**Kick-off: overhead arm for fryer lines**

Builders of automatic frying cells for restaurant chains want a catalogue arm that moves baskets without putting staff over hot oil. We will make a six-axis collaborative arm with a two-finger gripper, hung base-up under the extraction hood. Plan for 500 a year. Works cost should stay below €7,000, hand excluded.

- **Load:** 5 kg at the tool face, hand included. A loaded basket weighs 2.5 kg, with its centre of mass up to 350 mm from the tool face.
- **Reach:** 750 mm from the base axis to the tool-face centre, tool pointing straight down, tool face 550 mm below the mounting face. The arm must swing ±180° about the vertical.
- **Motion:** every joint reaches 150°/s. Repeatability is ±0.1 mm.
- **Mass:** at most 27 kg with the hand, which is what the hood frames allow.
- **Frame:** four M8 bolts on a 148 mm circle, two 6 mm locating pins on 160 mm.
- **Tool face:** ISO 9409-1-50-4-M6, so that customers can fit other hands.
- **Baskets:** at the grip, the handle slopes 35° and carries a block 20 mm thick. Each side of the block has a tongue 8 mm wide and 4.5 mm high, with two 6.5 mm notches 20 mm apart.
- **Supply:** 48 V from the cell's control box, fused at 15 A, typically 200 W.
- **Environment:** fat, steam and cleaning jets, IP66, air from 0 to 50 °C. No cable may run outside the arm between frame and tool flange.
- **Safety:** people work alongside. A finger caught in the gripper must see no more than 140 N and 300 N/cm² (ISO/TS 15066). If power fails with the arm at rest, no joint may sink more than 1°.
- **Service:** a fitter exchanges a failed joint on site within an hour, using hand tools.

Processes and suppliers are open.

The designer's answer:

**What a basket asks of the joints**

The basket has to come down beside other baskets with the tool plumb, so I fix the wrist first. Three equal wrist joints, each square to the next and 110.7 mm from it, put the tool face 96.7 mm beyond the last crossing. With the tool face 550 mm down and 750 mm out, the distance from shoulder to first wrist axis comes to 692 mm. Links of 425 and 392 mm give 817 mm, so the elbow is still bent by 64° there and keeps its speed. At that height the arm reaches about 880 mm.

The elbow piece brings the forearm back by the same 148.4 mm that the shoulder stands out. The two tubes then pass 66 mm apart, and I limit the elbow to ±165°.

The worst static case is the arm stretched level. With estimated masses of 9.5 kg for the upper arm with its two drives, 3.6 kg for the forearm, 3.1 kg for wrist and flange, and 2 kg for the hand, the shoulder carries about 121 N m. The full 5 kg at the tool face gives 115 N m. The first wrist joint carries about 19 N m, because the basket can hang 497 mm from its axis.

One drive size throughout would be simplest to stock. But the large reducer and motor weigh 2.4 kg against 0.6 kg for a wrist set. Three more large ones add 5.3 kg to a 24 kg arm and break the 27 kg limit. I use two sizes, three of each: 140 N m rated and 204 peak, 22 N m rated and 54 peak.

**A drive with a hole through it**

A planetary gear is cheaper, but 3 arcminutes of backlash is 0.8 mm at 900 mm. I take strain wave reducers, sizes 25 and 17, at 100:1, bought with their crossed roller bearings. A motor at 3000 rpm then gives 180°/s. At 80% efficiency the shoulder asks 121/100/0.8 = 1.5 N m of a motor rated at 1.75. The wrist, at 75%, asks 0.25 N m of 0.3.

The wires must pass the joint's middle, since it turns and nothing may hang outside. Central motor drives would send eighteen phase wires and all the encoder leads through the first joint. A driver board in every joint reduces that to a 48 V wire, a return, a CAN pair and a separate brake supply. These twist inside a nylon-lined stainless tube, 16 mm clear in the large joints and 9 mm in the wrist, between grommets at both ends.

Two magnetic rings face one reading board from either side, one for the rotor and one for the output. I find collisions from motor current. Six torque sensors would work against the cost aim.

**Holding a basket when the current stops**

A spring-applied disc brake round the tube needs a large coil that stays energised all shift. A small solenoid takes 2 W, or 1.5 W in the wrist. Without current, its spring pushes a pin between the teeth of a ring on the rotor.

One degree at the joint is 100° at the rotor. I keep 30° for the pin's fall, wind-up in the gear and slip in the clutch, so the tooth pitch may be 70° at most. That takes six teeth: 60°, or 0.6° at the joint.

A rigid ring would pass the whole blow to the gear, so the ring is clamped between two friction linings. In the large joint, 2 × 0.3 × 163 N × 18.6 mm = 1.8 N m, against 1.2 N m to hold the load. The gear then sees about 230 N m in a stop, under its momentary limit of 284, but linings with a friction of 0.4 would take it to about 300, which is over. But a stretched shoulder that falls one full tooth pitch then slips 60° × 1.2/(1.8 − 1.2) = 120° more, and sinks 1.8° in all.

**Housings that open at the corner**

Flange screws on the outside would make a ring of fat traps at every joint. I make each housing a mitred elbow with its outer corner cut off at 45°. Through that opening a ball-ended key reaches the link screws from inside, and the driver board sits just under the lid. The large housings are 116 mm across with 4 mm walls, the wrist ones 80 mm with 3.5 mm.

Milling 3,000 housings a year from solid wastes most of the metal, and pressure die casting tools are hard to repay at 1,500 of each size. Gravity dies with sand cores suit this volume and form the hollow bends. They ask for rounded inner corners and machining stock on the faces. Base, tubes and elbow piece are gravity castings in A356 too, machined and powder coated. At peak shoulder torque the 85 mm upper tube, with its 4.5 mm wall, sees about 9 MPa, where cast A356 bears about 50 in fatigue, so strength does not govern it. The lids are moulded in PC-ABS.

Each link seam has an FKM lip seal, clamped on its spigot by a pressed aluminium band. Each lid squeezes a silicone sponge gasket from 2 to 1.2 mm, down to solid collars round its screws.

The base takes the four M8 bolts in pockets in its cone. With the arm's weight, the peak moment of 204 N m pulls about 1.5 kN on the worst bolt, which is little for M8: even the softest A4 grade yields only at 7.7 kN.

**Gripping the handle**

I buy the gripper: 140 N, 38 mm total stroke. Designing one for 500 a year would not pay. The basket's centre lies about 180 mm beyond the grip, so it twists the fingers with 4.5 N m. Friction at 140 N cannot hold that on so small a block. Two pins in each fingertip therefore enter the tongue's notches, and a ledge lies over the handle. The pins end 1 mm below the gripping face.

The fingers open to 52 mm and close to 14 mm, which leaves 3 mm of travel per jaw at the 20 mm block. Finger plates, ledges and tips are stainless 304.

**Building and exchanging a joint**

Each drive is built and tested on the bench as a cartridge, with its harness section already threaded. It slides into its housing from the output end. Assembly starts at the upper tube and works both ways. On site, a driver board or solenoid is changed under the lid. For anything else the fitter unplugs the harness, undoes two rings of eight link screws and takes the whole joint out. The ring in the base is reached only from behind the base plate, so for the first joint the arm has to come down from its frame.

**Check against the brief**

- **Load:** met in torque by the joints as drawn, on estimated masses, 121 of 140 N m at the shoulder and 19 of 22 N m at the wrist, but missed in the wrist motor's heat. The disc brakes' weight comes on top and could take most of the shoulder's reserve, so both sums must be done again with it. The gripper's jaw guides, which share 6 N m under a basket held level, are to be tested. The large motor has little thermal reserve: 15.3 kPa in the air gap, where a closed motor sustains about 16. The wrist motor has none: 0.25 N m on its 30 × 10 mm rotor makes 18 kPa. It needs a longer stack, and the heat of both must be worked out for air at 50 °C.
- **Reach and swing:** met, about 880 mm and ±360°. Travel is limited by software alone; there are no hard stops. The wires have slack for only one full turn either way, so these limits must be made safety-rated.
- **Speed:** met, 180°/s at rated torque. Peak torque at full speed would take 204 × 3.14/0.8 = 800 W from one large joint, more than the 15 A fuse passes for long. The control box must plan moves around that.
- **Repeatability:** to be tested.
- **Mass:** met as drawn, 24 kg with the hand; the disc brakes, their releases and the longer wrist motors must stay within the 3 kg that are left.
- **Frame, tool face and basket block:** met; the tongue has 1 mm of room across its 9 mm channel.
- **200 W, IP66 and 0 to 50 °C:** to be tested, with the lip seals, the closed motors, the PC-ABS lids, which fat and alkaline cleaners can crack round their screws, and the draw and heat of the disc brakes' coils as the points to watch.
- **No outside cable:** met. Outside are only the supply cable, which ends at the base, and the short gripper lead beyond the arm's last joint.
- **Caught finger:** force not shown, since the gripper's rating is the limit itself, 140 N, with no margin for its tolerance or the blow of the closing jaws. A 15 mm finger across one 5 mm rail sees 187 N/cm², but one that lies half off a rail's end sees 140/0.375 = 373, so the pressure is missed. The grip force must come down and the rails grow wider, both to be worked out, then tested for pressure and for hold on the basket. Collision forces of the whole arm are to be tested.
- **Power failure:** missed, with 1.8° at a stretched shoulder. The teeth allow 0.6°, but the joint also sinks while the pin falls, and the linings slip as they catch the load. If lining friction falls from 0.3 to 0.2, a stretched shoulder is at the point of slipping. Every joint needs a disc brake after all, sized for its closing time, worn linings and the gear's limit, then tested for the 1°; it costs power, weight and money. Freeing a joint by hand without power means taking its lid off, too slow for someone pinned, so the brake also needs a hand release outside, used only while someone holds the arm up, since a freed joint drops.
- **Joint exchange in an hour:** to be tested, and at risk for the first joint, since the arm must come down for it. Something must carry the arm before any ring or ceiling bolt is undone, or it falls on the fitter. The fitter's kit therefore still needs a hand-winched stand with a padded cradle and straps, rated for 50 kg at the end of its fork against the arm's 24 kg. It also lifts the arm for its first hanging. Whether it reaches in over the fryers is part of the test.
- **€7,000:** not costed; bought parts, castings, machining and assembly must be priced before release, with the disc brakes. Two repeated drive sizes, gravity castings and current-based collision sensing serve it.
- **500 a year:** the processes are chosen for it.

**An arm that still sinks and pinches**

Disc brakes, hand releases, longer wrist motors, gentler grip and wider rails are not yet in the model that follows. They hold up its release.

design.py (build123d, millimetres) builds the pieces and their assembly, and ends with product, the parts list, where each made piece names the folder of its shop programs. Its other words: bodies: what moves as one, the first standing still; joins: how the copies of a body hold; joints: a tree, each at 0 in the pose drawn; stops: copies that meet at the end of a range; couples: gears, screws, belts and cables; cables: drawn only; order: each copy with the way it comes from, and how far; show: about six seconds of the product at work; stands: false if it is held, hung or bolted down; mounted: what a wall, door or bench holds; part_of: the larger machine; yearly: how many are made in a year; spec: the ratings, loads, sizes and flows of such a product; drives: what moves each axis; tools: tool points with their payload; tolerances: datums, sizes and fits that matter, by piece. Part 1 of 3:

FILE: design.py
"""Six-axis collaborative arm for 5 kg, hung base-up over a row of fryers, with a two-finger gripper."""
import math
from functools import cache

from build123d import *


# ---------------------------------------------------------------- axes
CEILING = 783.6  # the mounting face above the finger tips
SHOULDER_DROP = 169.2
ARM_OFFSET = 148.4
UPPER_ARM = 425
FOREARM = 392
WRIST_OFFSET = 110.7
TOOL_LENGTH = 96.7
BASE_HEADING = -135
ANGLES = (0, 0, -95, 15, -93, 10)  # J1 to J6 as drawn
LIMITS = (360, 360, 165, 360, 360, 360)
JOINT_SPEED = 180
GEAR_RATIO = 100

# ---------------------------------------------------------------- fits and threads
SLIP = 0.03  # off a pilot or a bonded seat
EASY_SLIP = 0.05  # for a loose ring, or in a seat that is milled round
CLOSE_SLIP = 0.01  # off the pilot that centres the wave generator
PRESS = 0.02  # on a pressed seat; a bearing's ring takes half of it, as its maker asks
DOWEL_OVER = 0.01  # m6; the dowels between links are shut in by blind holes
DOWEL_POSITION = 0.02  # the zone in which the hole of a close dowel lies
DIAMOND_LAND, DIAMOND_WAIST = 0.35, 0.75  # of a diamond pin's head, in diameters: width of its two lands, and across its relieved sides
LEAD_IN = 0.5
EDGE, CAST_EDGE = 0.3, 0.5  # edge breaks: the usual one, and round the link face of a casting
PITCH = {2: 0.4, 2.5: 0.45, 3: 0.5, 4: 0.7, 5: 0.8, 6: 1, 8: 1.25}
CLEARANCE = {2: 2.4, 2.5: 2.7, 3: 3.4, 4: 4.5, 5: 5.5, 6: 6.6, 8: 9}
COUNTERBORE = {2.5: 5.2, 3: 6, 4: 7.5, 5: 9, 6: 11}
SCREW_HEAD = {2: (3.8, 1.5), 2.5: (4.5, 2), 3: (5.5, 2.5), 4: (7, 3), 5: (8.5, 4), 6: (10, 5), 8: (13, 6)}  # ISO 4762: head, key
BUTTON_HEAD = (4.7, 1.4, 1.5)  # ISO 7380 M2.5: head, height, key
SET_SOCKET = (0.9, 1.2)  # ISO 4026 M2: key, depth
SUNK_HEAD = 2.24  # ISO 10642, in diameters

# ---------------------------------------------------------------- the two joint sizes: (J1 to J3, J4 to J6)
# A housing is a mitred elbow: its drive leaves along -z, its branch runs along +x, and its lid faces the outer corner.
JOINT_SIZES = dict(
    name=("Large", "Wrist"),
    offset=(ARM_OFFSET, WRIST_OFFSET),
    outside=(116, 80),
    branch=(67, 47),  # axis to the branch's face
    band=(4.4, 3.2),
    seam_seal=(2, 1.5),
    cuff=(2.5, 1.4),  # of that seal on the spigot; squeezed, it fills 83 percent of its room
    land=(8, 6),  # round, beside the output's seam
    lid_face=(4.8, -1.2),  # of the 45 degree opening, from the crossing of the axes
    lid_rim=((153, 116), (113, 80)),
    lid_top=(92, 62),
    lid_top_at=((-10, 52), (-8, 44)),  # x, z
    lid_top_slope=(17, 20),
    lid_crown=(5, 3),
    lid_edge=(5, 4),
    lid_screws=(((-54, -30), (-54, 30), (54, -30), (54, 30)), ((-51, 0), (41, -17), (41, 17))),
    lid_screw=((3, 8), (2.5, 6)),
    lid_wall=(2.5, 2),
    lid_seat=(3, 2),  # under a screw head
    lid_stop=(5.4, 4.3),  # a collar round each screw that seats on the casting
    lid_thread=(4.8, 3.6),  # blind, so that no screw passes the gasket by
    lug=((9, 8), (7, 6.5)),  # width, depth
    wall=(4, 3.5),
    ledge=(9, 6),  # the ring that the drive is screwed to
    flange=(6, 4),  # under the link screws
    pilot=((66, 3), (40, 2)),  # diameter, length
    link_circle=(80, 50),
    link_screw=((6, 14), (4, 10)),
    dowel=((5, 10), (3, 6)),
    dowel_proud=(4, 2),
    # The drive: z runs from its output face toward the lid.
    case=(90, 59),
    output=(9, 6.5),  # thickness of the output flange
    hub_pilot=((30, 3), (20, 2)),
    hub_circle=(44, 28),
    hub_screws=(10, 6),
    hub_screw=((6, 16), (5, 10)),
    hub_dowel=((6, 12), (5, 10)),  # half in the flange, half in the reducer
    hub_dowel_circle=(56, 33),
    hub_seal=((26, 1.5), (17, 1)),  # O-ring: bore, cord
    rollers=(70, 46),  # pitch circle of the crossed rollers
    mount=(24, 17),  # back of the output bearing
    mount_flange=(8, 6),
    mount_circle=(100, 66),
    mount_screws=(12, 8),
    mount_screw=((4, 16), (3, 12)),
    gear_size=(25, 17),  # pitch diameter in tenths of an inch
    gear_end=(49, 36),
    gear_face=(10, 7),
    gear_pilot=(70, 46),
    gear_room=(72, 50),  # round the flexspline
    carrier_seal=((72, 1.5), (47, 1)),  # O-ring: bore, cord
    cam_hub=(9, 6),
    tube=((17, 21), (10, 13)),  # bore, outside
    shaft_seal=((25, 32, 4), (17, 23, 3)),
    tube_seal=((21, 29, 4), (13, 19, 3)),
    bearing=((25, 37, 7), (17, 26, 5)),  # 6805, 6803
    inner_ring=(28.8, 19.9),
    tail_bearing=((20, 27, 4), (12, 18, 4)),  # 6704, 6701
    tail_inner_ring=(22.5, 14),
    boss=(43, 30),  # round each rotor bearing
    collar=(28.5, 19.5),  # against an inner ring
    shoulder=(34, 23),  # against the rotor, and inside an outer ring
    stator=((54, 76, 26), (31, 50, 10)),  # bore, outside, stack
    slots=(18, 12),
    coil=((7, 9, 3), (6, 7.5, 3)),  # depth, width, overhang
    coil_trough=((12, 3), (0, 0)),  # width, depth; it takes the coils' ends in the carrier's floor
    rotor=((30, 53), (20, 30)),  # bore, outside
    rotor_dish=((4, 1), (0, 0)),  # how far the rotor's hub ends inside the magnets, in front and behind
    poles=(16, 10),
    spring=((0.45, 2.5, 50), (0.35, 1.8, 22)),  # strip, free height, newtons as fitted
    spring_width=(2.5, 1.5),
    end_plate=(5, 4),
    tie_circle=(83, 54.5),
    tie_screw=((4, 50), (2.5, 35)),
    lead_hole=((10, 35), (6, 23.5)),  # diameter, radius
    lead_slit=(3, 2),  # the motor's leads are laid in through it with their plug on
    lead_notch=(16, 10),
    hub_press=(0.05, 0.04),  # between ground faces
    barrel=((32, 30), (22, 20.5)),  # of the brake hub: diameter, across its flats
    brake_clip=((30.3, 1.5), (21, 1.2)),  # groove and thickness, as DIN 471
    clip_land=(2.6, 2),  # beyond the groove
    lining=(42, 30),
    brake_spring=((0.4, 2.4, 4.5, 163), (0.25, 1.5, 3.3, 50)),  # strip, fitted and free height, newtons as fitted
    brake_turns=(3, 2),  # of that spring, nested
    preload_ring=(1.5, 1),
    brake_ring=((48, 2), (34, 1.5)),
    tooth=((62, 8), (44, 6)),  # across the tips, width
    solenoid=((15, 18), (12, 14)),
    solenoid_thread=((10, 1), (8, 0.75)),
    solenoid_radius=(30, 21.5),
    plunger=(5, 4),
    code_ring=((21, 34.5), (15, 29.5)),  # bore and outside of the magnet
    code_pole=(1.5, 1.28),  # width of a pole on the master track
    code_hub=(26, 18),  # of the output ring
    code_shim=(37, 25),  # outside
    brake_plate=(86, 59),
    skirt=(64, 45),  # the brake plate's bore, round the teeth
    tie_pocket=(8, 6),
    plate_screw=((3, 20), (2.5, 14)),
    plate_grip=(6, 3.3),  # of that screw in the end plate
    pillar_circle=(71, 51),
    board=(82, 58),
    reader=(82, 57),
    board_flat=(36, 25),  # where the motor's leads pass
    plug=((5, 6, 7.5), (3, 5, 7)),  # for power and motor: pitch, width, mated height
    plug_amps=(30, 13),
    bus_plugs=((16, 31), (12, 23)),  # x of the plugs for tube and branch
    power_row=(-3, -2.5),
    signal_row=(8, 5.5),
    motor_plug=(28, 18.5),
    brake_plug=((12, 24.5), (19, 14)),
    header=((-22, 11), (12.5, 13.6)),
    bus_wire=(2.4, 1.7),
    motor_wire=(2, 1.2),
    rated=(140, 22),  # N m at the joint, with a gear of 80 and 75 percent; the gear's limit for average torque
    peak=(204, 54),
)
LARGE, WRIST = (type("Joint", (), {key: pair[k] for key, pair in JOINT_SIZES.items()}) for k in (0, 1))

LINK_ROW, LINK_PITCH = 4, 19  # screws and degrees, on either side of a link face
TIE_SCREWS, TIE_FIRST = 4, 45
PILLARS, PILLAR_FIRST, PILLAR_FLATS, PILLAR_SCREW = 3, 60, 5, (2.5, 5)
PILLAR, PILLAR_STUD, PILLAR_THREAD = 7, 6, 4.5
PLUG_TAIL = 3.7  # the longest solder tail of a header; it ends 2 over the back of the output code ring, outside its hub
PLATE_SCREW_ANGLES = (22.5, 157.5, 202.5, 337.5)
DECK, REGISTER = 4, 1  # the brake plate's floor, and the pilots under and over it
BRAKE_TEETH = 6
TOOTH_ROOT = 2
SOLENOID_ANGLE = 90
RUNNING_GAP = 0.5
SPOT_FACE = 1
GASKET, GASKET_SHEET, GASKET_WIDTH = 1.2, 1.5, 3.5  # squeezed, free, wide
SPONGE_SHEET = 2  # under the lids: it presses with 0.1 MPa, so that a rim stays down between its screws
O_RING_SQUEEZE, O_RING_ROOM = 0.2, 0.5  # share of the cord
STEP = 1.5  # of the pilots between gear, carrier and end plate
LIP = 1  # between shaft seal and bearing
SPRING_ROOM, SPRING_PRELOAD, SPRING_PLAY, WAVES = 1, 0.2, 0.3, 3
THRUST_SHIM, THRUST_SHIMS = 0.5, (0.3, 1.1, 0.05)  # behind the rear bearing: as drawn; thinnest, thickest and step of the set
END_PLAY, THRUST_LEDGE = 0.1, 1  # from that shim to the end plate's shoulder, and the shoulder's width
LINING, HUB_FLANGE, CLIP_PLAY = 1, 1.5, 0.1
CUP_WALL, CUP_BOSS = 0.6, 3  # of the flexspline
HUB_DOWELS, HUB_FLOOR = 2, 1.5  # the floor keeps the hub screws' threads from the grease
TRACK, TRACK_CHROME = 6, 0.05  # width of the tube seal's track, and the hard chrome that fills it flush
CAM_STOP = 0.8  # the web in the wave generator that is pressed up to the shaft's end
RACE_PLAY = 0.06  # between the two rings of a bearing
PLUNGER_STROKE = 3
RELEASE_TAIL, RELEASE_KNOB = 2, (5, 1.5)
CODE_PAIRS, CODE_TRACKS = 32, 3.6  # pole pairs of the master track; the nonius track, with one fewer, lies this far inside
CODE_RING, CODE_SPIGOT, CODE_HUB = 1.5, 2, 4.5  # thickness, the motor ring's spigot, height of the output ring's hub
CODE_SHIM, CODE_SHIMS = 0.5, (0.1, 0.9, 0.05)  # as drawn; thinnest, thickest and step of the set
CODE_SCREW, CODE_SCREW_AT, CODE_SCREW_ANGLES = (2, 3), 2.6, (0, 120)
SENSOR, SENSOR_GAP = 0.9, 0.4  # height of a sensor, and the air between it and its ring
HEAT_BLOCK, HEAT_BLOCK_SPAN, HEAT_BLOCK_ROUND, HEAT_PAD = 8, (10, 25), 1.5, 2.5  # under the large bridge, from and to along -y
HEAT_SCREW, HEAT_SCREWS, HEAT_SCREW_SEAT = (3, 8), ((-21, -14.5), (21, -14.5)), 4.2
FEED_PLUG = (16, 16.5)  # the fused outlet of a large driver, which J3 uses for the wrist
BOARD = 1.6
HEADER = (3.4, 5.1)  # 2 x 4 pins at 1.27
SMALL_PLUG = (2, 4.5, 6)  # pitch, width, mated height
BRAKE_WIRE, TOOL_LEAD, GRIPPER_CABLE = 0.8, 2.5, 5
BAND_WALL, SEAL_CUFF, SEAL_SQUEEZE = 1, 1.3, 0.3  # the seam band clamps the seam seal's cuff on the spigot
SEAL_ROOM, SEAL_HEEL, SEAL_WALL = 2.5, 5, 0.85  # link face to the spigot's end; the seal's reach in from the outside; its web and lip
SEAL_TIP, SEAL_ROOT, SEAL_BEND = 1.5, 0.9, 0.6  # the free lip's tip in from the outside; its root over the link face; how far the face bends it
RUBBER_PRESS = 0.15  # on a shaft seal or a grommet
BUSH_WALL, BUSH_RIM = 0.5, 1
GATE = (2.2, 5, 1.5)  # the land that a lid's gate leaves on its rim
CAST_FILLET = 1.6
RING_LAND = 1.5  # round, beside a link face
ZERO_MARK = (1, 4, 0.4)  # width, length, depth
DRAFT = 1

for s in (LARGE, WRIST):
    s.out = s.offset - s.branch  # the crossing of the axes to the output face
    s.seam = s.band + s.seam_seal
    s.band_bore = s.outside - 2 * BAND_WALL
    s.spigot = s.band_bore - 2 * (SEAL_CUFF - SEAL_SQUEEZE)
    s.tube_face = s.outside - 2 * (SEAL_HEEL + RUNNING_GAP)
    s.bore = s.outside - 2 * s.wall
    s.dowel_seat = s.dowel[1] - s.dowel_proud
    s.dowel_hole = (s.dowel[0] + 0.1, s.dowel_proud + RUNNING_GAP)
    s.throat = s.case + 2 * RUNNING_GAP
    s.hub_thread = s.mount - RUNNING_GAP - HUB_FLOOR - s.output
    s.hub_gland, s.carrier_gland = (cord * (1 - O_RING_SQUEEZE) for _, cord in (s.hub_seal, s.carrier_seal))
    s.hub_dowel_angle = 180 / s.hub_screws
    s.hub_seal_at = s.output + s.hub_pilot[1]
    s.nose_end = s.hub_seal_at + s.hub_gland - EDGE
    s.carrier_groove = s.carrier_seal[1] + O_RING_ROOM
    s.ledge_top = s.mount + s.ledge - s.out
    s.pitch_circle = s.gear_size * 2.54
    s.shaft_bore = s.tube[1] + 2 * RUNNING_GAP
    s.cam_seat = s.bearing[0] - 0.5
    s.journal = s.bearing[0] + PRESS / 2
    s.hub_bore = s.journal - s.hub_press
    s.tail_seat = s.tail_bearing[1] - PRESS / 2
    s.cup_end = s.gear_end - STEP - 1
    s.front_bearing_at = s.gear_end - LIP
    s.seal_at = s.front_bearing_at - LIP - s.shaft_seal[2]
    s.cam_end = s.seal_at - 1
    s.shaft_at = s.cam_end - s.cam_hub
    s.tube_seal_at = s.shaft_at - CAM_STOP - s.tube_seal[2]
    s.track_at = s.tube_seal_at + LIP - TRACK / 2
    s.floor = s.front_bearing_at + s.bearing[2]
    s.stator_ledge = s.stator[1] - 2
    s.trough_bore, s.trough_at = s.stator_ledge - 2 * s.coil_trough[0], s.floor - s.coil_trough[1]
    s.stack_at = s.trough_at + 1 + s.coil[2]
    s.stack_end = s.stack_at + s.stator[2]
    s.rotor_at, s.rotor_end = s.stack_at + s.rotor_dish[0], s.stack_end - s.rotor_dish[1]
    s.rear_bearing_at = s.rotor_end + 2
    s.spring_at = s.rear_bearing_at + s.bearing[2]
    s.shim_end = s.spring_at + THRUST_SHIM
    s.spring_pocket = s.bearing[1] - 2 * THRUST_LEDGE
    s.spring_bore = s.spring_pocket - SPRING_PLAY - 2 * s.spring_width
    s.thrust_shim = (s.spring_bore, s.bearing[1] - SPRING_PLAY)
    s.motor_end = s.shim_end + SPRING_ROOM + STEP
    s.carrier_end = s.motor_end - s.end_plate
    s.barrel_at = s.motor_end + RUNNING_GAP
    s.clip_at = s.barrel_at + s.clip_land
    s.clip_end = s.clip_at + s.brake_clip[1]
    s.preload_at = s.clip_end + s.brake_spring[1]
    s.toothed_at = s.preload_at + s.preload_ring + LINING
    s.brake_end = s.toothed_at + s.brake_ring[1]
    s.hub_end = s.brake_end + LINING + HUB_FLANGE
    s.tail_at = s.hub_end - CODE_SPIGOT - s.tail_bearing[2]
    s.tail_seat_at = s.tail_at - 2 * RUNNING_GAP
    s.plate_at = s.brake_end + RUNNING_GAP
    s.plate_end = s.plate_at + DECK
    s.sleeve_bore = s.tube[0] - 2 * BUSH_WALL
    s.board_eye = s.tube[0] + 1
    s.reader_at = s.hub_end + CODE_SHIM + CODE_RING + SENSOR_GAP + SENSOR
    s.reader_top = s.reader_at + BOARD
    s.reader_ledge = s.skirt - 2
    s.plate_seat = s.motor_end + s.plate_screw[1] - s.plate_grip
    s.output_code_at = s.reader_top + SENSOR + SENSOR_GAP
    s.tube_at = STEP - s.pilot[1]
    s.tube_end = s.output_code_at + CODE_HUB - RUNNING_GAP
    s.driver_at = s.reader_top + PILLAR
    s.driver_top = s.driver_at + BOARD
    s.solenoid_at = (s.solenoid_radius * math.cos(math.radians(SOLENOID_ANGLE)), s.solenoid_radius * math.sin(math.radians(SOLENOID_ANGLE)))

# ---------------------------------------------------------------- base
BASE_D, BASE_SKIRT, BASE_CONE, BASE_BLEND = 173, 16, 60, 12
BASE_HEIGHT = SHOULDER_DROP - LARGE.out
BASE_WALL, BASE_DRAFT = 4.5, 2
BOLT_CIRCLE, BOLTS, BOLT_FIRST, BOLT = 148, 4, 45, (8, 30)
BOLT_WASHER = (8.4, 16, 1.6)  # ISO 7089
POCKET_WIDTH, POCKET_FLOOR = 20, 15
BOLT_SPOT, BOLT_SEAT = 17, POCKET_FLOOR - SPOT_FACE  # bare metal under each washer
BASE_PIN_CIRCLE, BASE_PIN_FIRST, BASE_PIN = 160, 51, (6, 8)  # two H7 holes for the frame's locating pins
BASE_PLATE_D, BASE_PLATE, BASE_RECESS = 131, 4, 7.5
BASE_PLATE_AT = BASE_RECESS - BASE_PLATE
BASE_PLATE_CIRCLE, BASE_PLATE_SCREW, BASE_PLATE_THREAD = 124, (3, 8), 5  # outside the gasket
BASE_GASKET_D = 117
EARTH_AT, EARTH_SPOT, EARTH_SCREW = 41, 14, (4, 6)
EARTH_EYE, EARTH_BARREL = (4.3, 8, 0.8), (3.2, 7, 5.3)  # bore, outside, thickness; diameter, length, aside
INLET_HEIGHT, INLET_FACE, INLET_SPOT, INLET_THREAD = 20, 76, 24, (16, 1.5)
INLET_BODY, INLET_SHANK = (21, 24), 10
POST_AT, POST_ANGLE, POST, POST_FLATS = 41, 220, 60, 7  # a spacer that holds the coupling just behind the base plate
POST_SCREW, POST_STUD, POST_THREAD = (4, 8), 5, 8
COUPLING, COUPLING_EAR = (14, 24, 8), (10, 2.5)  # length, width, height; width, thickness

# ---------------------------------------------------------------- tubes and elbow
UPPER_TUBE_D, FOREARM_TUBE_D = 85, WRIST.outside
UPPER_TUBE_LENGTH = UPPER_ARM - 2 * LARGE.branch
FOREARM_TUBE_LENGTH = FOREARM - LARGE.branch - WRIST.branch
TUBE_COLLAR, COLLAR_ROUND, FLARE_ROUND = 15, 5, 12
TUBE_WALL = 4.5
TUBE_END = {LARGE: (10, 56), WRIST: (8, 32)}  # thickness and cable hole of an end wall
ELBOW_FACE = -GASKET
ELBOW_CLEAR = 30  # over a link screw's seat, past the cover's lugs
COVER_ROWS = ((0, 164, 116), (11, 144, 101), (21, 124, 78))  # height, length, width
COVER_EDGE = 5
COVER_SCREWS = ((-45.5, -37), (-45.5, 37), (45.5, -37), (45.5, 37))
COVER_SCREW, COVER_SEAT = (3, 12), 7
COVER_STRIPE = 35  # sunk like the side panels, over the flat and down both ends
COVER_PANEL = ((27, 33), (46, 60))  # corners of half a side panel
COVER_PANEL_ROUND, COVER_PANEL_DEPTH = 15, 0.6

# ---------------------------------------------------------------- tool flange; z runs from J6's output face to the tool
TOOL_FACE = TOOL_LENGTH - WRIST.out
TOOL_HOUSING = 21
TOOL_BORE, TOOL_PILOT, TOOL_ROOM = 65, 2, 60
TOOL_SEAL = (61, 1.5)  # O-ring
TOOL_SEAL_AT = TOOL_HOUSING - TOOL_PILOT - GASKET
TOOL_CIRCLE, TOOL_SCREWS, TOOL_FIRST, TOOL_SCREW, TOOL_THREAD = 72, 6, 0, (3, 8), 7
ISO_REGISTER, ISO_RECESS, ISO_CIRCLE, ISO_SCREW, ISO_DOWEL = (63, 6.5), (31.5, 6), 50, (6, 14), (6, 10)  # ISO 9409-1-50-4-M6
ISO_SCREWS, ISO_FIRST, ISO_THREAD, ISO_DOWEL_DEPTH = 4, 45, 8, 6
TOOL_PIN, TOOL_PIN_ANGLE, TOOL_PIN_PROUD = (3, 8), 30, 3  # clocks the plate on the housing
TOOL_PILLAR, TOOL_PILLAR_ANGLES = 6, (45, 135, 270)
TOOL_BOARD_AT = WRIST.flange + TOOL_PILLAR
TOOL_BOARD_TOP = TOOL_BOARD_AT + BOARD
TOOL_EYE, TOOL_NOTCH = 12, (8, 23)  # for the bus wires; width and start of the notch for the socket's lead
TOOL_PLUGS = {"bus": (19, -4, 9, 8, 5), "signal": (19, 4.5, 9, 7.5, 5), "lead": (-12, 9.5, 6, 10, 3.5)}  # side entry: x, y, length, width, height
SOCKET_AT, SOCKET_FACE, SOCKET_SPOT, SOCKET_THREAD = 10, 39, 12, (8, 1)  # M8 round connector
SOCKET_NUT, SOCKET_SHANK, SOCKET_ANGLE = (11, 9), 8, 90
SOCKET_ELBOW = (10, 15, 18)  # the angled plug: diameter, height and length of its outlet

# ---------------------------------------------------------------- hand; z runs on from the tool face, the jaws slide along y
ADAPTER_RIM, ADAPTER_SPIGOT, ADAPTER_HEIGHT, ADAPTER_PILOT = 4, 66, 14, 4
ADAPTER_BORE, ADAPTER_DOWEL_DEPTH = 24, 4.5
NECK_SCREW, NECK_SCREW_AT, NECK_SCREWS, NECK_THREAD = (4, 10), 9.5, 4, 8
NECK_D, CHEEK_AT = 74, 20
GRIPPER_ROWS = ((30, 42, 70), (39, 50, 90), (57, 61, 98), (103, 42, 92))  # z, depth, width
GRIPPER_CORNER, GRIPPER_EDGE, NECK_BLEND = 9, 6, 4
GRIPPER_PANEL, GRIPPER_PANEL_AT = (24, 1), (27, 2)  # at both ends of each broad face: height, depth; from the middle, from the waist
GRIPPER_LEAD_AT, GRIPPER_LEAD_ANGLE, GRIPPER_GLAND = 19, 180, (10, 8, 10)  # its angled gland: diameter, height and length of the outlet
JAW = (26, 26, 11)  # depth, width, height
JAW_SLIDE, JAW_THREAD = (16, 10, 4), 8  # width of head and neck, height of each
JAW_GAP, JAW_STROKE = 48, 19
JAW_RUNNER = 16
JAW_AT = GRIPPER_ROWS[-1][0]
FINGER_AT = JAW_GAP / 2 + JAW[1]
FINGER, FINGER_ROUND = 6, 4
FINGER_SIDE = ((13, 1), (-17, 1), (-19, 33), (-40, 73), (-27, 89), (19, 57), (5, 35), (13, 16))  # x, z from the jaws
FINGER_LEDGE, FINGER_LEDGE_AT = (22, 18, 3), (-7, 31)  # length, reach, thickness
FINGER_SCREW, FINGER_HOLES = (4, 12), ((8.5, 6.5), (-8.5, 6.5))
TIP, TIP_SLOPE, TIP_AT = (54, 24, 20), 35, (-10, 64)  # length, reach, height; along the basket's handle
TIP_CHANNEL = (9, 5)  # width, depth
TIP_SCREW, TIP_HOLES, TIP_THREAD = (5, 12), (-11, 11), 7.5
TIP_PIN, TIP_PINS, TIP_PIN_SUNK = (6, 10), (-10, 10), 1  # blunt, and ending below the gripping face
TIP_PIN_AT = TIP[1] - TIP_PIN_SUNK - TIP_PIN[1]
FINGER_PIN, FINGER_PINS = (3, 8), ((-3.3, 4.5), (3.3, 4.5))  # a round and a diamond pin, half in the jaw, half in the plate

UP = (Align.CENTER, Align.CENTER, Align.MIN)
DOWN = (Align.CENTER, Align.CENTER, Align.MAX)
FLIP = Rot(180, 0, 0)


# ================================================================ features
def chamfered(*corners):
    """Points (r, z) of a half section from corners (diameter, z) or (diameter, z, chamfer)."""
    ring = [Vector(corner[0] / 2, corner[1]) for corner in corners]
    points = []
    for k, corner in enumerate(corners):
        if len(corner) == 2:
            points.append(ring[k])
        else:
            points += [ring[k] + (other - ring[k]).normalized() * corner[2] for other in (ring[k - 1], ring[(k + 1) % len(ring)])]
    return [(point.X, point.Y) for point in points]


def side_sketch(points):
    """A sketch on XZ through points (x, z) or (x, z, corner radius)."""
    with BuildSketch(Plane.XZ) as sketch:
        with BuildLine():
            Polyline(*[point[:2] for point in points], close=True)
        make_face()
        for x, z, radius in (point for point in points if len(point) == 3):
            fillet(sketch.vertices().sort_by_distance((x, z, 0))[0], radius)
    return sketch.sketch


def from_above(z):
    return Pos(0, 0, z)


def from_below(z):
    return Pos(0, 0, z) * FLIP


def on_circle(circle, count, first=0):
    """Points (x, y) evenly spaced on a circle of that diameter."""
    turns = [math.radians(first + 360 * k / count) for k in range(count)]
    return [(circle / 2 * math.cos(turn), circle / 2 * math.sin(turn)) for turn in turns]


def holes(face, points, d, depth):
    """Drills the part in hand, down from a face."""
    with Locations(*[face * Pos(*point) for point in points]):
        Cylinder(d / 2, depth, align=DOWN, mode=Mode.SUBTRACT)


def blind_threads(face, points, d, depth):
    """Tapped holes, drilled two and a half pitches deeper than their thread."""
    holes(face, points, d, depth)
    holes(face, points, d - PITCH[d], depth + 2.5 * PITCH[d])


def lead_in(face, d):
    """Chamfers the mouth of a bore."""
    with Locations(face):
        Cone(d / 2, d / 2 + LEAD_IN, LEAD_IN, align=DOWN, mode=Mode.SUBTRACT)


def break_rim(face, d):
    """Chamfers the outer edge of a round face on a casting."""
    with Locations(face):
        add(turned(chamfered((d - 4 * CAST_EDGE, CAST_EDGE), (d + CAST_EDGE, CAST_EDGE), (d + CAST_EDGE, -1.5 * CAST_EDGE))), mode=Mode.SUBTRACT)


def taper(length, angle=DRAFT):
    return length * math.tan(math.radians(angle))


def link_points(s):
    """Two rows, where a ball-ended key reaches them from the lid's opening, past a fitted drive."""
    return [at for k in range(LINK_ROW) for at in on_circle(s.link_circle, 2, 90 + LINK_PITCH * (k - (LINK_ROW - 1) / 2))]


def dowel_point(s):
    return [(-s.link_circle / 2, 0)]


def mount_points(s):
    return on_circle(s.mount_circle, s.mount_screws, 180 / s.mount_screws)


def mount_dowel_point(s):
    return [(s.mount_circle / 2, 0)]


def hub_points(s):
    return on_circle(s.hub_circle, s.hub_screws)


def hub_dowel_points(s):
    return on_circle(s.hub_dowel_circle, HUB_DOWELS, s.hub_dowel_angle)


def tie_points(s):
    return on_circle(s.tie_circle, TIE_SCREWS, TIE_FIRST)


def pillar_points(s):
    return on_circle(s.pillar_circle, PILLARS, PILLAR_FIRST)


def plate_points(s):
    return [on_circle(s.pillar_circle, 1, angle)[0] for angle in PLATE_SCREW_ANGLES]


def notch(at, width, top):
    """Cuts the part in hand from a point out to its rim, all the way down from a height."""
    with BuildSketch(Plane.XY.offset(top)) as slot:
        SlotCenterPoint(Vector(at) * 2, at, width)
    extrude(slot.sketch, amount=-top, mode=Mode.SUBTRACT)


def link_face(face, s, clear=SPOT_FACE):
    """The face that takes an output flange or a tube: pilot bore, dowel hole, and screw holes spot-faced from behind; clear: how far back the cutter starts."""
    through = s.flange + SPOT_FACE
    holes(face, [(0, 0)], s.pilot[0], through)
    lead_in(face, s.pilot[0])
    holes(face, link_points(s), CLEARANCE[s.link_screw[0]], through)
    holes(face * Pos(0, 0, -s.flange), link_points(s), COUNTERBORE[s.link_screw[0]], clear)
    holes(face, dowel_point(s), *s.dowel_hole)


def branch_face(s):
    return Pos(s.branch, 0, 0) * Rot(0, 90, 0)


def opening(height):
    """The plane that cuts off an elbow's outer corner."""
    return Plane(origin=(0, 0, 0), x_dir=(1, 0, 1), z_dir=(-1, 0, 1)).offset(height)


# ================================================================ housings
def elbow(d, down, along, past_down, past_along):
    """A mitred elbow with legs along -z and +x: round outside, flat at its sides, and webbed from ring to ring in its inner corner."""
    outlet = Plane.XY.offset(-down)
    branch = Plane(origin=(along, 0, 0), x_dir=(0, 0, -1), z_dir=(1, 0, 0))
    mitre = Plane(origin=(0, 0, 0), z_dir=(1, 0, 1))
    with BuildPart() as body:
        for ring in (outlet, branch):
            with BuildSketch(ring):
                Circle(d / 2)
                split(bisect_by=Plane.YZ, keep=Keep.TOP)
        loft(ruled=True)
        extrude(side_sketch([(0, 0), (0, -down), (along, 0)]), amount=d / 2, both=True)
        for ring, way, keep in ((outlet, 1, Keep.BOTTOM), (branch, -1, Keep.TOP)):
            with BuildPart():
                with BuildSketch(ring):
                    Circle(d / 2)
                    split(bisect_by=Plane.YZ, keep=Keep.BOTTOM)
                extrude(amount=way * 2 * d)
                split(bisect_by=mitre, keep=keep)
        for ring, past in ((outlet, -past_down), (branch, past_along)):
            with BuildSketch(ring):
                Circle(d / 2)
            extrude(amount=past)
    return body.part


def elbow_skin(s, down, land, face, stock=0, spigot=0):
    """The outer body of a housing; stock lies on its three faces."""
    with BuildPart() as skin:
        add(elbow(s.outside, down - land, s.branch - RING_LAND, land + stock + spigot, RING_LAND + stock))
        split(bisect_by=opening(face + stock), keep=Keep.BOTTOM)
    return skin.part


def elbow_room(s, down, land, floor, face, screws, stock=0):
    """The cast hollow of a housing, which leaves a lug under each lid screw."""
    (width, depth), past = s.lug, RING_LAND + LEAD_IN
    with BuildPart() as room:
        add(elbow(s.bore, down - land - LEAD_IN, s.branch - past, past, past))
        split(bisect_by=Plane.XY.offset(floor), keep=Keep.TOP)
        split(bisect_by=Plane.YZ.offset(s.branch - s.flange - SPOT_FACE), keep=Keep.BOTTOM)
        ends = (room.faces().sort_by(Axis.Z)[0], room.faces().sort_by(Axis.X)[-1])
        fillet([edge for end in ends for edge in end.edges()], CAST_FILLET)
        with BuildSketch(opening(face - depth)):
            for u, v in screws:
                SlotCenterPoint(Vector(u, v) + Vector(u / 2, v).normalized() * width, (u, v), width)
        extrude(amount=depth + stock + 1, mode=Mode.SUBTRACT)
        split(bisect_by=opening(face + stock + LEAD_IN), keep=Keep.BOTTOM)
    return room.part


def housing_room(s, stock=0, throat_stock=0):
    with BuildPart() as room:
        add(elbow_room(s, s.out - s.seam, s.land, s.ledge_top, s.lid_face, s.lid_screws, stock))
        with Locations((0, 0, -s.out)):
            Cylinder((s.throat - throat_stock) / 2, s.motor_end, align=UP)
        split(bisect_by=opening(s.lid_face + stock + EDGE), keep=Keep.BOTTOM)
    return room.part


def housing(s):
    mouth = from_below(SEAL_ROOM - s.out)
    width, length, depth = ZERO_MARK
    with BuildPart() as part:
        add(elbow_skin(s, s.out - s.seam, s.land, s.lid_face))
        with Locations(mouth):
            Cylinder(s.spigot / 2, s.seam, align=DOWN)
        chamfer(part.edges().sort_by(Axis.Z)[0], EDGE)
        add(housing_room(s), mode=Mode.SUBTRACT)
        holes(mouth, [(0, 0)], s.bore, s.mount - SEAL_ROOM)  # the output bearing's seat
        lead_in(mouth, s.bore)
        lead_in(from_below(s.mount - s.out), s.throat)
        holes(from_above(s.ledge_top), mount_points(s), s.mount_screw[0], s.ledge)
        holes(from_below(s.mount - s.out), mount_dowel_point(s), s.dowel[0], s.dowel_seat)
        link_face(branch_face(s), s)
        break_rim(branch_face(s), s.outside)
        blind_threads(opening(s.lid_face).location, s.lid_screws, s.lid_screw[0], s.lid_thread)
        with BuildSketch(Plane.YZ.offset(depth - s.outside / 2)):
            with Locations((0, s.seam - s.out + length / 2 + 1)):
                SlotOverall(length, width, rotation=90)
        extrude(amount=-1, mode=Mode.SUBTRACT)
    return part.part


def make_elbow_piece():
    s = LARGE
    with BuildPart() as part:
        add(elbow_skin(s, s.branch, RING_LAND, ELBOW_FACE))
        add(elbow_room(s, s.branch, RING_LAND, s.flange + SPOT_FACE - s.branch, ELBOW_FACE, COVER_SCREWS), mode=Mode.SUBTRACT)
        for face in (branch_face(s), from_below(-s.branch)):
            link_face(face, s, ELBOW_CLEAR)
            break_rim(face, s.outside)
        blind_threads(opening(ELBOW_FACE).location, COVER_SCREWS, s.lid_screw[0], s.lid_thread)
    return part.part


# ================================================================ lids, which stand on z = 0
def lid_body(s, wall=0):
    """A lid's outer body, or with a wall the room in it: an oval rim drawn up to a round, crowned top."""
    x, z = s.lid_top_at
    top = opening(s.lid_face + GASKET).location.inverse() * Pos(x, 0, z) * Rot(0, -s.lid_top_slope, 180)
    width = s.lid_top / 2 - wall
    with BuildPart() as body:
        with BuildSketch(Plane(top).offset(-wall)):
            Circle(width)
        with BuildSketch():
            Ellipse(s.lid_rim[0] / 2 - wall * math.sqrt(2), s.lid_rim[1] / 2 - wall, rotation=180)
        loft(ruled=True)
        ball = (width**2 + s.lid_crown**2) / (2 * s.lid_crown)
        with Locations(top * Pos(0, 0, s.lid_crown - ball - wall)):
            Sphere(ball, arc_size1=math.degrees(math.acos(width / ball)), align=None)
        rim = body.edges().filter_by(lambda edge: abs(edge.length - 2 * math.pi * width) < 1)
        fillet(rim, s.lid_edge - wall / 2)
    return body.part


def cover_body(wall=0):
    """The elbow cover's outer body, or with a wall the room in it."""
    with BuildPart() as body:
        for height, length, width in COVER_ROWS:
            share = height / COVER_ROWS[-1][0]
            with BuildSketch(Plane.XY.offset(height - wall * share)):
                Ellipse(length / 2 - wall * (1.4 - share), width / 2 - wall * (1.3 - share))
        loft()
        fillet(body.edges().sort_by(Axis.Z)[-1], COVER_EDGE - wall)
    return body.part


def cover_skin():
    height, length, _ = COVER_ROWS[-1]
    (near_u, near_v), (far_u, far_v) = COVER_PANEL
    with BuildPart() as panels:
        with BuildSketch(Plane.XY.offset(-EDGE)) as panel:
            Polygon((-near_u, near_v), (near_u, near_v), (far_u, far_v), (-far_u, far_v), align=None)
            fillet(panel.vertices().group_by(Axis.Y)[0], COVER_PANEL_ROUND)
            mirror(about=Plane.XZ)
            Rectangle(2 * length, COVER_STRIPE)
        extrude(amount=2 * height)
        with Locations((0, 0, -COVER_PANEL_DEPTH)):
            add(cover_body(), mode=Mode.SUBTRACT)
    with BuildPart() as skin:
        add(cover_body())
        add(panels.part, mode=Mode.SUBTRACT)
    return skin.part


def screw_wells(s, screws, seat):
    """The sunk, drafted holes of a lid's screws."""
    well, depth = COUNTERBORE[s.lid_screw[0]] / 2, s.outside / 2
    with BuildPart() as wells:
        with Locations(*screws):
            Cylinder(CLEARANCE[s.lid_screw[0]] / 2, seat, align=UP)
            with Locations((0, 0, seat)):
                Cone(well, well + taper(depth), depth, align=UP)
    return wells.part


def cover_wells():
    """The cover's screws sit in drafted notches, which open toward its rim."""
    width, hole = COUNTERBORE[COVER_SCREW[0]], CLEARANCE[COVER_SCREW[0]] / 2
    with BuildPart() as wells:
        for u, v in COVER_SCREWS:
            for rise in (0, COVER_ROWS[-1][0]):
                with BuildSketch(Plane.XY.offset(COVER_SEAT + rise)):
                    SlotCenterPoint(Vector(u, v) + Vector(u / 2, v).normalized() * width, (u, v), width + 2 * taper(rise))
            loft(ruled=True)
        with Locations(*COVER_SCREWS):
            Cone(hole, hole + taper(COVER_SEAT), COVER_SEAT, align=UP)
    return wells.part


def lid_stops(s, screws):
    """Collars that reach through the gasket, so that the screws clamp on the casting and the squeeze is set."""
    with BuildPart() as stops:
        with Locations(*screws):
            Cone(s.lid_stop / 2 - taper(GASKET), s.lid_stop / 2, GASKET, align=DOWN)
        holes(from_above(0), screws, CLEARANCE[s.lid_screw[0]], GASKET)
    return stops.part


def gate_land(rim):
    with BuildPart() as land:
        with Locations((rim[0] / 2 - 1, 0)):
            Box(*GATE, align=UP)
    return land.part


def lid_room(s, room, screws):
    """The hollow of a lid, less a boss round each well."""
    boss, depth = COUNTERBORE[s.lid_screw[0]] / 2 + 0.6 * s.lid_wall, s.outside / 2
    with BuildPart() as hollow:
        add(room)
        for u, v in screws:
            for z in (-1, depth):
                with BuildSketch(Plane.XY.offset(z)):
                    if s is WRIST:  # so near the wall that the boss runs out into it
                        SlotCenterPoint(Vector(u, v) + Vector(u / 2, v).normalized() * 2 * boss, (u, v), 2 * (boss + taper(z)))
                    else:
                        with Locations((u, v)):
                            Circle(boss + taper(z))
            loft(ruled=True, mode=Mode.SUBTRACT)
    return hollow.part


def lid(s):
    with BuildPart() as part:
        add(lid_body(s))
        add(lid_room(s, lid_body(s, s.lid_wall), s.lid_screws), mode=Mode.SUBTRACT)
        add(screw_wells(s, s.lid_screws, s.lid_seat), mode=Mode.SUBTRACT)
        add(lid_stops(s, s.lid_screws))
        add(gate_land(s.lid_rim))
    return part.part


def make_elbow_cover():
    with BuildPart() as part:
        add(cover_skin())
        add(lid_room(LARGE, cover_body(LARGE.lid_wall + EDGE), COVER_SCREWS), mode=Mode.SUBTRACT)
        add(cover_wells(), mode=Mode.SUBTRACT)
        add(lid_stops(LARGE, COVER_SCREWS))
        add(gate_land(COVER_ROWS[0][1:]))
    return part.part


def gasket(s, rim, screws):
    hole = s.lid_stop + EDGE
    ear = hole + 2 * 3.1
    with BuildPart() as part:
        with BuildSketch():
            Ellipse(rim[0] / 2, rim[1] / 2)
            Ellipse(rim[0] / 2 - GASKET_WIDTH * math.sqrt(2), rim[1] / 2 - GASKET_WIDTH, mode=Mode.SUBTRACT)
            for u, v in screws:
                SlotCenterPoint(Vector(u, v) + Vector(u / 2, v).normalized() * ear, (u, v), ear)
            Ellipse(rim[0] / 2 - EDGE, rim[1] / 2 - EDGE, mode=Mode.INTERSECT)
            with Locations(*screws):
                Circle(hole / 2, mode=Mode.SUBTRACT)
        extrude(amount=SPONGE_SHEET)
    return part.part


def make_elbow_gasket():
    return gasket(LARGE, COVER_ROWS[0][1:], COVER_SCREWS)


# ================================================================ seams; z runs from the link face into the spigot's piece
def seam_band_profile(s):
    """Pushed over the seal's cuff, which it squeezes by 23 percent. It is of the spigot's metal, so that heat does not loosen it."""
    return chamfered((s.band_bore, s.seam_seal), (s.outside, s.seam_seal), (s.outside, s.seam), (s.band_bore, s.seam, EDGE))


def seam_seal_profile(s):
    """Drawn free. Its web lies on the spigot's end, and its lip leans outward, so that a jet presses it shut.
    Fitted, the lip runs 1.2 inside the link face's edge, and follows that face 0.6 either way."""
    inside, outside, cuff_end = s.spigot - SEAL_SQUEEZE, s.band_bore + SEAL_SQUEEZE, SEAL_ROOM + s.cuff
    heel, tip, web = s.outside - 2 * SEAL_HEEL, s.outside - 2 * SEAL_TIP, SEAL_ROOM - SEAL_WALL
    fold, slope = heel + 2 * SEAL_WALL, (SEAL_ROOT + SEAL_BEND) / (SEAL_HEEL - SEAL_TIP)
    return chamfered((outside, cuff_end), (inside, cuff_end), (inside, SEAL_ROOM), (heel, SEAL_ROOM), (heel, SEAL_ROOT), (tip, -SEAL_BEND), (tip, SEAL_WALL - SEAL_BEND),
                     (fold, SEAL_ROOT + SEAL_WALL * (1 - slope)), (fold, web), (outside, web, EDGE))


def turned(profile):
    with BuildPart() as part:
        revolve(side_sketch(profile), Axis.Z)
    return part.part


# ================================================================ tubes, along z
def tube_end(s, d):
    """Outer and inner corners (r, z) of one end of a tube of diameter d, from the end inward."""
    thickness, hole = TUBE_END[s]
    pilot, reach = (s.pilot[0] - SLIP) / 2, s.pilot[1]
    outer = [(pilot - LEAD_IN, -reach), (pilot, LEAD_IN - reach), (pilot, 0), (s.tube_face / 2, 0), (s.tube_face / 2, SEAL_ROOM),
             (s.spigot / 2 - EDGE, SEAL_ROOM), (s.spigot / 2, SEAL_ROOM + EDGE), (s.spigot / 2, s.seam), (s.outside / 2, s.seam)]
    inner = [(hole / 2, -reach), (hole / 2, thickness, 2)]
    flare = (s.outside - d) / 2
    if flare:
        shift = taper(TUBE_WALL, 22.5)
        outer += [(s.outside / 2, TUBE_COLLAR, COLLAR_ROUND), (d / 2, TUBE_COLLAR + flare, FLARE_ROUND)]
        inner += [(s.outside / 2 - TUBE_WALL + TUBE_COLLAR - shift - thickness, thickness, 3), (d / 2 - TUBE_WALL, TUBE_COLLAR + flare - shift, FLARE_ROUND + TUBE_WALL)]
    else:
        inner += [(d / 2 - TUBE_WALL, thickness, 3)]
    return outer, inner


def tube_lines(d, length, far):
    """Outer and inner corners of a whole tube, from its large end to its far one."""
    return [near + [(r, length - z, *rest) for r, z, *rest in reversed(other)] for near, other in zip(tube_end(LARGE, d), tube_end(far, d))]


def link_tube(d, length, far):
    outer, inner = tube_lines(d, length, far)
    with BuildPart() as part:
        revolve(side_sketch(outer + inner[::-1]), Axis.Z)
        for face, s in ((from_below(0), LARGE), (from_above(length), far)):
            holes(face, link_points(s), s.link_screw[0], TUBE_END[s][0])
            holes(face, dowel_point(s), s.dowel[0], s.dowel_seat)
    return part.part


def make_upper_tube():
    return link_tube(UPPER_TUBE_D, UPPER_TUBE_LENGTH, LARGE)


def make_forearm_tube():
    return link_tube(FOREARM_TUBE_D, FOREARM_TUBE_LENGTH, WRIST)


# ================================================================ base; z runs from the mounting face
BOLT_POINTS = on_circle(BOLT_CIRCLE, BOLTS, BOLT_FIRST)
BASE_PIN_POINTS = on_circle(BASE_PIN_CIRCLE, 2, BASE_PIN_FIRST)
BASE_PLATE_POINTS = on_circle(BASE_PLATE_CIRCLE, BOLTS, BOLT_FIRST)
INLET = Pos(INLET_FACE, 0, INLET_HEIGHT) * Rot(0, 90, 0)
EARTH = Pos(EARTH_AT, 0, 0) * from_below(BASE_HEIGHT - LARGE.flange)
POST_POINT = on_circle(2 * POST_AT, 1, POST_ANGLE)[0]
POST_FOOT = Pos(*POST_POINT) * from_below(BASE_HEIGHT - LARGE.flange)
COUPLING_AT = (POST_POINT[0], 0, BASE_HEIGHT - LARGE.flange - POST - COUPLING[2] / 2)


def base_pockets():
    """The four drafted bolt pockets in the cone."""
    rise = BASE_CONE - POCKET_FLOOR
    with BuildPart() as pocket:
        for z, width in ((POCKET_FLOOR, POCKET_WIDTH), (BASE_CONE, POCKET_WIDTH + 2 * taper(rise, BASE_DRAFT))):
            with BuildSketch(Plane.XY.offset(z)):
                SlotCenterPoint((BASE_D / 2, 0), (BOLT_CIRCLE / 2, 0), width)
        loft(ruled=True)
        fillet(pocket.faces().sort_by(Axis.Z)[0].edges(), CAST_FILLET)
    with BuildPart() as pockets:
        with PolarLocations(0, BOLTS, BOLT_FIRST):
            add(pocket.part)
    return pockets.part


def base_room(stock=0):
    """The cable room in the middle, and the hollows under the cone between the bosses."""
    roof = BASE_HEIGHT - LARGE.flange - SPOT_FACE
    wall, skirt = LARGE.bore / 2 + BASE_WALL, BASE_D / 2 - BASE_WALL
    peak = BASE_CONE - 2.5 * BASE_WALL
    with BuildPart() as room:
        revolve(side_sketch([(wall, -stock), (skirt, -stock), (skirt - 1, BASE_SKIRT - 1, 3), (wall + taper(peak, BASE_DRAFT), peak, 2.5)]), Axis.Z)
        for angle, width in ((0, INLET_SPOT + 2), *((BOLT_FIRST + 360 * k / BOLTS, POCKET_WIDTH + 2 * BASE_WALL) for k in range(BOLTS))):
            for z in (-BASE_WALL, BASE_CONE):
                with BuildSketch(Plane.XY.offset(z).rotated((0, 0, angle))):
                    Rectangle(BASE_D, width + 2 * taper(z, BASE_DRAFT), align=(Align.MIN, Align.CENTER))
            loft(ruled=True, mode=Mode.SUBTRACT)
        flanks = room.faces().filter_by(GeomType.PLANE).filter_by_position(Axis.Z, 1, peak)
        fillet([edge for flank in flanks for edge in flank.edges().sort_by(Axis.Z)[1:]], CAST_FILLET)
        revolve(side_sketch([(0, -stock), (LARGE.bore / 2, -stock), (LARGE.bore / 2 - taper(roof, 1.5), roof, 3), (0, roof)]), Axis.Z)
    return room.part


def base_profile():
    recess, seat, floor, pilot = BASE_PLATE_D + 1, BASE_GASKET_D + 1, BASE_RECESS + GASKET, LARGE.pilot[0]
    return chamfered((recess, 0), (BASE_D, 0, LEAD_IN), (BASE_D, BASE_SKIRT), (LARGE.outside, BASE_CONE), (LARGE.outside, BASE_HEIGHT, CAST_EDGE),
                     (pilot, BASE_HEIGHT, LEAD_IN), (pilot, floor), (seat, floor), (seat, BASE_RECESS), (recess, BASE_RECESS))

def make_base():
    with BuildPart() as part:
        revolve(side_sketch(base_profile()), Axis.Z)
        fillet(part.edges().filter_by(GeomType.CIRCLE).filter_by_position(Axis.Z, BASE_CONE - 1, BASE_CONE + 1), BASE_BLEND)
        add(base_room(), mode=Mode.SUBTRACT)
        add(base_pockets(), mode=Mode.SUBTRACT)
        holes(from_below(0), BOLT_POINTS, CLEARANCE[BOLT[0]], POCKET_FLOOR)
        holes(from_below(BOLT_SEAT), BOLT_POINTS, BOLT_SPOT, SPOT_FACE + CAST_FILLET)
        holes(from_below(0), BASE_PIN_POINTS, *BASE_PIN)
        blind_threads(from_below(BASE_RECESS), BASE_PLATE_POINTS, BASE_PLATE_SCREW[0], BASE_PLATE_THREAD)
        link_face(from_above(BASE_HEIGHT), LARGE)
        for seat, (d, _) in ((EARTH, EARTH_SCREW), (POST_FOOT, POST_SCREW)):
            holes(seat * FLIP, [(0, 0)], EARTH_SPOT, SPOT_FACE)
            holes(seat, [(0, 0)], d, LARGE.flange)
        holes(INLET * FLIP, [(0, 0)], INLET_SPOT, BASE_D / 2 - INLET_FACE)
        holes(INLET, [(0, 0)], INLET_THREAD[0], INLET_SHANK + 2)
        holes(INLET, [(0, 0)], INLET_THREAD[0] - INLET_THREAD[1], INLET_FACE / 2)
    return part.part


def make_base_plate():
    with BuildPart() as part:
        Cylinder(BASE_PLATE_D / 2, BASE_PLATE, align=UP)
        holes(from_below(0), BASE_PLATE_POINTS, CLEARANCE[BASE_PLATE_SCREW[0]], BASE_PLATE)
    return part.part


def make_base_gasket():
    with BuildPart() as part:
        Cylinder(BASE_GASKET_D / 2, GASKET_SHEET, align=UP)
        holes(from_below(0), [(0, 0)], LARGE.bore, GASKET_SHEET)
    return part.part


# ================================================================ the drive's made pieces; z runs from the output face
def hub_seat(s):
    return s.hub_screw[0] + LEAD_IN - s.pilot[1]


def output_flange_profile(s):
    """The nose on the hub's pilot carries the O-ring that shuts the reducer's cup."""
    (pilot, reach), hub, nose, bore = s.pilot, s.hub_pilot[0] - SLIP, s.hub_seal[0], s.tail_bearing[0]
    return chamfered((s.tube[0], -reach, EDGE), (pilot - SLIP, -reach, LEAD_IN), (pilot - SLIP, 0), (s.case, 0, EDGE), (s.case, s.output, EDGE), (hub, s.output),
                     (hub, s.hub_seal_at, EDGE), (nose, s.hub_seal_at), (nose, s.nose_end), (bore, s.nose_end, LEAD_IN), (bore, s.tube_at), (s.tube[0], s.tube_at))


# The hub screws are tightened to 15 N m (13 kN), on the wrist to 9 N m (9 kN). At a friction of 0.12 they carry 340 N m (90), more than
# the brake's stop; the two dowels alone carry 260 N m (105), a little less than the gear's momentary limit.
# The pilot centres the flange. The dowels are diamond pins, relieved toward the axis, so that they bear only the way the torque acts.
def output_flange(s):
    with BuildPart() as part:
        revolve(side_sketch(output_flange_profile(s)), Axis.Z)
        holes(from_below(0), link_points(s), s.link_screw[0], s.output)
        holes(from_below(0), dowel_point(s), s.dowel[0], s.dowel_seat)
        holes(from_below(0), hub_points(s), CLEARANCE[s.hub_screw[0]], s.output)
        holes(from_above(hub_seat(s)), hub_points(s), COUNTERBORE[s.hub_screw[0]], s.output)
        holes(from_above(s.output), hub_dowel_points(s), s.hub_dowel[0] - PRESS, s.hub_dowel[1] / 2)
    return part.part


def cable_tube_profile(s, stock=0):
    """Its end is bonded in the flange; its tail slides in the tail bearing. Cones lead the tube seal on to its track, which is
    ground under size, filled with hard chrome (900 HV) and polished. stock: on the tail's diameter, before it and the track are ground."""
    (bore, outside), seat, tail = s.tube, s.tail_bearing[0] - SLIP, s.tail_bearing[0] - CLOSE_SLIP + stock
    under, track_end = outside - 2 * TRACK_CHROME, s.track_at + TRACK
    track = [] if stock else [(outside, s.track_at), (under, s.track_at), (under, track_end), (outside, track_end)]
    return chamfered((bore, s.tube_at), (seat, s.tube_at, EDGE), (seat, s.nose_end), (outside, s.nose_end + STEP), *track, (outside, s.tail_seat_at - STEP),
                     (tail, s.tail_seat_at), (tail, s.tube_end, EDGE + stock / 2), (bore, s.tube_end))


def motor_carrier_profile(s):
    seal, race, stator, pilot = s.shaft_seal[1], s.bearing[1] - PRESS / 2, s.stator[1], s.gear_pilot - CLOSE_SLIP
    return chamfered((seal, s.seal_at, EDGE), (s.boss, s.seal_at, LEAD_IN), (s.boss, s.gear_end - STEP), (pilot, s.gear_end - STEP, EDGE), (pilot, s.gear_end),
                     (s.case, s.gear_end, EDGE), (s.case, s.carrier_end, EDGE), (stator, s.carrier_end, EDGE), (stator, s.stack_at), (s.stator_ledge, s.stack_at),
                     (s.stator_ledge, s.floor), (race, s.floor, LEAD_IN), (race, s.front_bearing_at), (seal - 1, s.front_bearing_at),
                     (seal - 1, s.front_bearing_at - LIP), (seal, s.front_bearing_at - LIP))


def motor_carrier(s):
    with BuildPart() as part:
        revolve(side_sketch(motor_carrier_profile(s)), Axis.Z)
        add(ring(s.carrier_seal[0], s.carrier_seal[0] + 2 * s.carrier_groove, s.carrier_gland, s.gear_end), mode=Mode.SUBTRACT)  # the O-ring lies inside the tie screws
        if s is LARGE:
            add(ring(s.trough_bore, s.stator_ledge, s.coil_trough[1], s.trough_at), mode=Mode.SUBTRACT)
        holes(from_above(s.carrier_end), tie_points(s), CLEARANCE[s.tie_screw[0]], s.carrier_end - s.gear_end)
    return part.part


def rotor_shaft_profile(s, stock=0):
    """stock: on the diameter of the seats that are ground."""
    cam, journal, seat = s.cam_seat + 2 * PRESS + stock, s.journal + stock, s.rotor[0] - SLIP
    shoulder, end = s.rotor_at - 2, s.tail_at - RUNNING_GAP
    return chamfered((s.shaft_bore, s.shaft_at), (cam, s.shaft_at, EDGE + stock / 2), (cam, s.cam_end + stock), (journal, s.cam_end + LEAD_IN + stock), (journal, s.floor), (s.collar, s.floor),
                     (s.collar, shoulder), (s.shoulder, shoulder), (s.shoulder, s.rotor_at), (seat, s.rotor_at), (seat, s.rotor_end, EDGE),
                     (journal, s.rotor_end), (journal, end, LEAD_IN + stock / 2), (s.shaft_bore, end))


def clamp_ring_profile(s):
    bore, step = s.bearing[0] + EASY_SLIP, s.rear_bearing_at - 1
    return chamfered((bore, s.rotor_end, EDGE), (s.shoulder, s.rotor_end), (s.shoulder, step), (s.collar, step), (s.collar, s.rear_bearing_at), (bore, s.rear_bearing_at))


# While the joint drives, the wave generator pulls the rotor against the front bearing. While it brakes, it pushes the rotor back against the
# wave spring, until the shim behind the rear bearing meets the end plate's shoulder. The shim is gauged for an end play of 0.05 to 0.1.
def end_plate_profile(s):
    race, pilot, eye, lip, stop = s.bearing[1] + SLIP / 2, s.stator[1] - SLIP, s.collar + 2, s.motor_end - STEP, s.shim_end + END_PLAY
    return chamfered((race, s.rear_bearing_at, LEAD_IN), (s.boss, s.rear_bearing_at, EDGE), (s.boss, s.carrier_end - STEP), (pilot, s.carrier_end - STEP, EDGE),
                     (pilot, s.carrier_end), (s.case, s.carrier_end, EDGE), (s.case, s.motor_end, EDGE), (s.skirt - SLIP, s.motor_end),
                     (s.skirt - SLIP, s.motor_end + REGISTER, EDGE), (s.lining, s.motor_end + REGISTER, EDGE), (s.lining, s.motor_end),
                     (eye, s.motor_end, EDGE), (eye, lip), (s.spring_pocket, lip), (s.spring_pocket, stop), (race, stop))


def end_plate(s):
    back, through = from_above(s.motor_end), s.end_plate + STEP
    with BuildPart() as part:
        revolve(side_sketch(end_plate_profile(s)), Axis.Z)
        holes(back, tie_points(s), CLEARANCE[s.tie_screw[0]], through)
        holes(back, plate_points(s), s.plate_screw[0], through)
        holes(back, [(0, -s.lead_hole[1])], s.lead_hole[0], through)
        holes(from_above(s.motor_end + REGISTER), [(0, -s.lead_hole[1])], s.lead_notch, REGISTER)
        notch((0, -s.lead_hole[1]), s.lead_slit, s.motor_end)
    return part.part


# The brake's slip clutch. A wave spring, seated on a clip, presses the toothed ring between two flat linings; nothing is adjusted.
# The spring's thin, nested turns give 78 N/mm (wrist 28), and are stressed to 860 MPa (960) as fitted.
# With a friction of 0.3 it slips at 1.8 N m (0.4), and 0.2 mm of wear takes a tenth off that. Holding the rated load
# takes 1.25 N m (0.18); in a stop the gear sees 230 N m (53), under its momentary limit of 284 (108).
def brake_hub_profile(s, stock=0):
    """stock: on the diameter of the two bores that are ground."""
    bore, tail, barrel, flange = s.hub_bore - stock, s.tail_seat - stock, s.barrel[0] - EASY_SLIP, s.hub_end - HUB_FLANGE
    return chamfered((bore, s.spring_at, EDGE + stock / 2), (s.collar, s.spring_at), (s.collar, s.barrel_at), (barrel, s.barrel_at, EDGE), (barrel, flange),
                     (s.lining, flange), (s.lining, s.hub_end), (tail, s.hub_end, EDGE + stock / 2), (tail, s.tail_at), (bore, s.tail_at))


def brake_hub(s):
    groove, clip = s.brake_clip
    with BuildPart() as part:
        revolve(side_sketch(brake_hub_profile(s)), Axis.Z)
        add(ring(groove, s.lining, clip + CLIP_PLAY, s.clip_at), mode=Mode.SUBTRACT)
        with Locations((0, 0, s.toothed_at - LINING / 2)), PolarLocations(s.barrel[1] / 2, 2, 90):
            Box(s.lining, s.lining, s.toothed_at - s.motor_end, align=(Align.MIN, Align.CENTER, Align.MAX), mode=Mode.SUBTRACT)
    return part.part


def preload_ring(s):
    """Slides on the hub's flats and turns with it, so that only the linings slip."""
    with BuildPart() as part:
        with BuildSketch(Plane.XY.offset(s.preload_at)):
            Circle(s.lining / 2)
            with BuildSketch(mode=Mode.SUBTRACT):
                Circle((s.barrel[0] + EDGE) / 2)
                Rectangle(s.lining, s.barrel[1] + EDGE, mode=Mode.INTERSECT)
        extrude(amount=s.preload_ring)
    return part.part


def brake_star(s):
    """The toothed ring's outline."""
    tips, width = s.tooth
    with BuildSketch() as star:
        Circle(s.brake_ring[0] / 2)
        with PolarLocations(0, BRAKE_TEETH):
            Rectangle(tips / 2, width, align=(Align.MIN, Align.CENTER))
        Circle(tips / 2, mode=Mode.INTERSECT)
        roots = [edge.vertices().sort_by_distance((0, 0, 0))[0] for edge in star.edges().filter_by(GeomType.LINE)]
        fillet(roots, TOOTH_ROOT)
    return star.sketch


def toothed_ring(s):
    with BuildPart() as part:
        extrude(from_above(s.toothed_at) * brake_star(s), amount=s.brake_ring[1])
        holes(from_above(s.brake_end), [(0, 0)], s.barrel[0], s.brake_ring[1])
    return part.part


def brake_plate_profile(s):
    eye, seat, top = s.lining + 1.5, s.reader + 0.1, s.reader_at + REGISTER
    return chamfered((s.skirt, s.motor_end, EDGE), (s.brake_plate, s.motor_end, EDGE), (s.brake_plate, top, EDGE), (seat, top, EDGE), (seat, s.reader_at),
                     (s.reader_ledge, s.reader_at), (s.reader_ledge, s.plate_end), (eye, s.plate_end), (eye, s.plate_at), (s.skirt, s.plate_at))
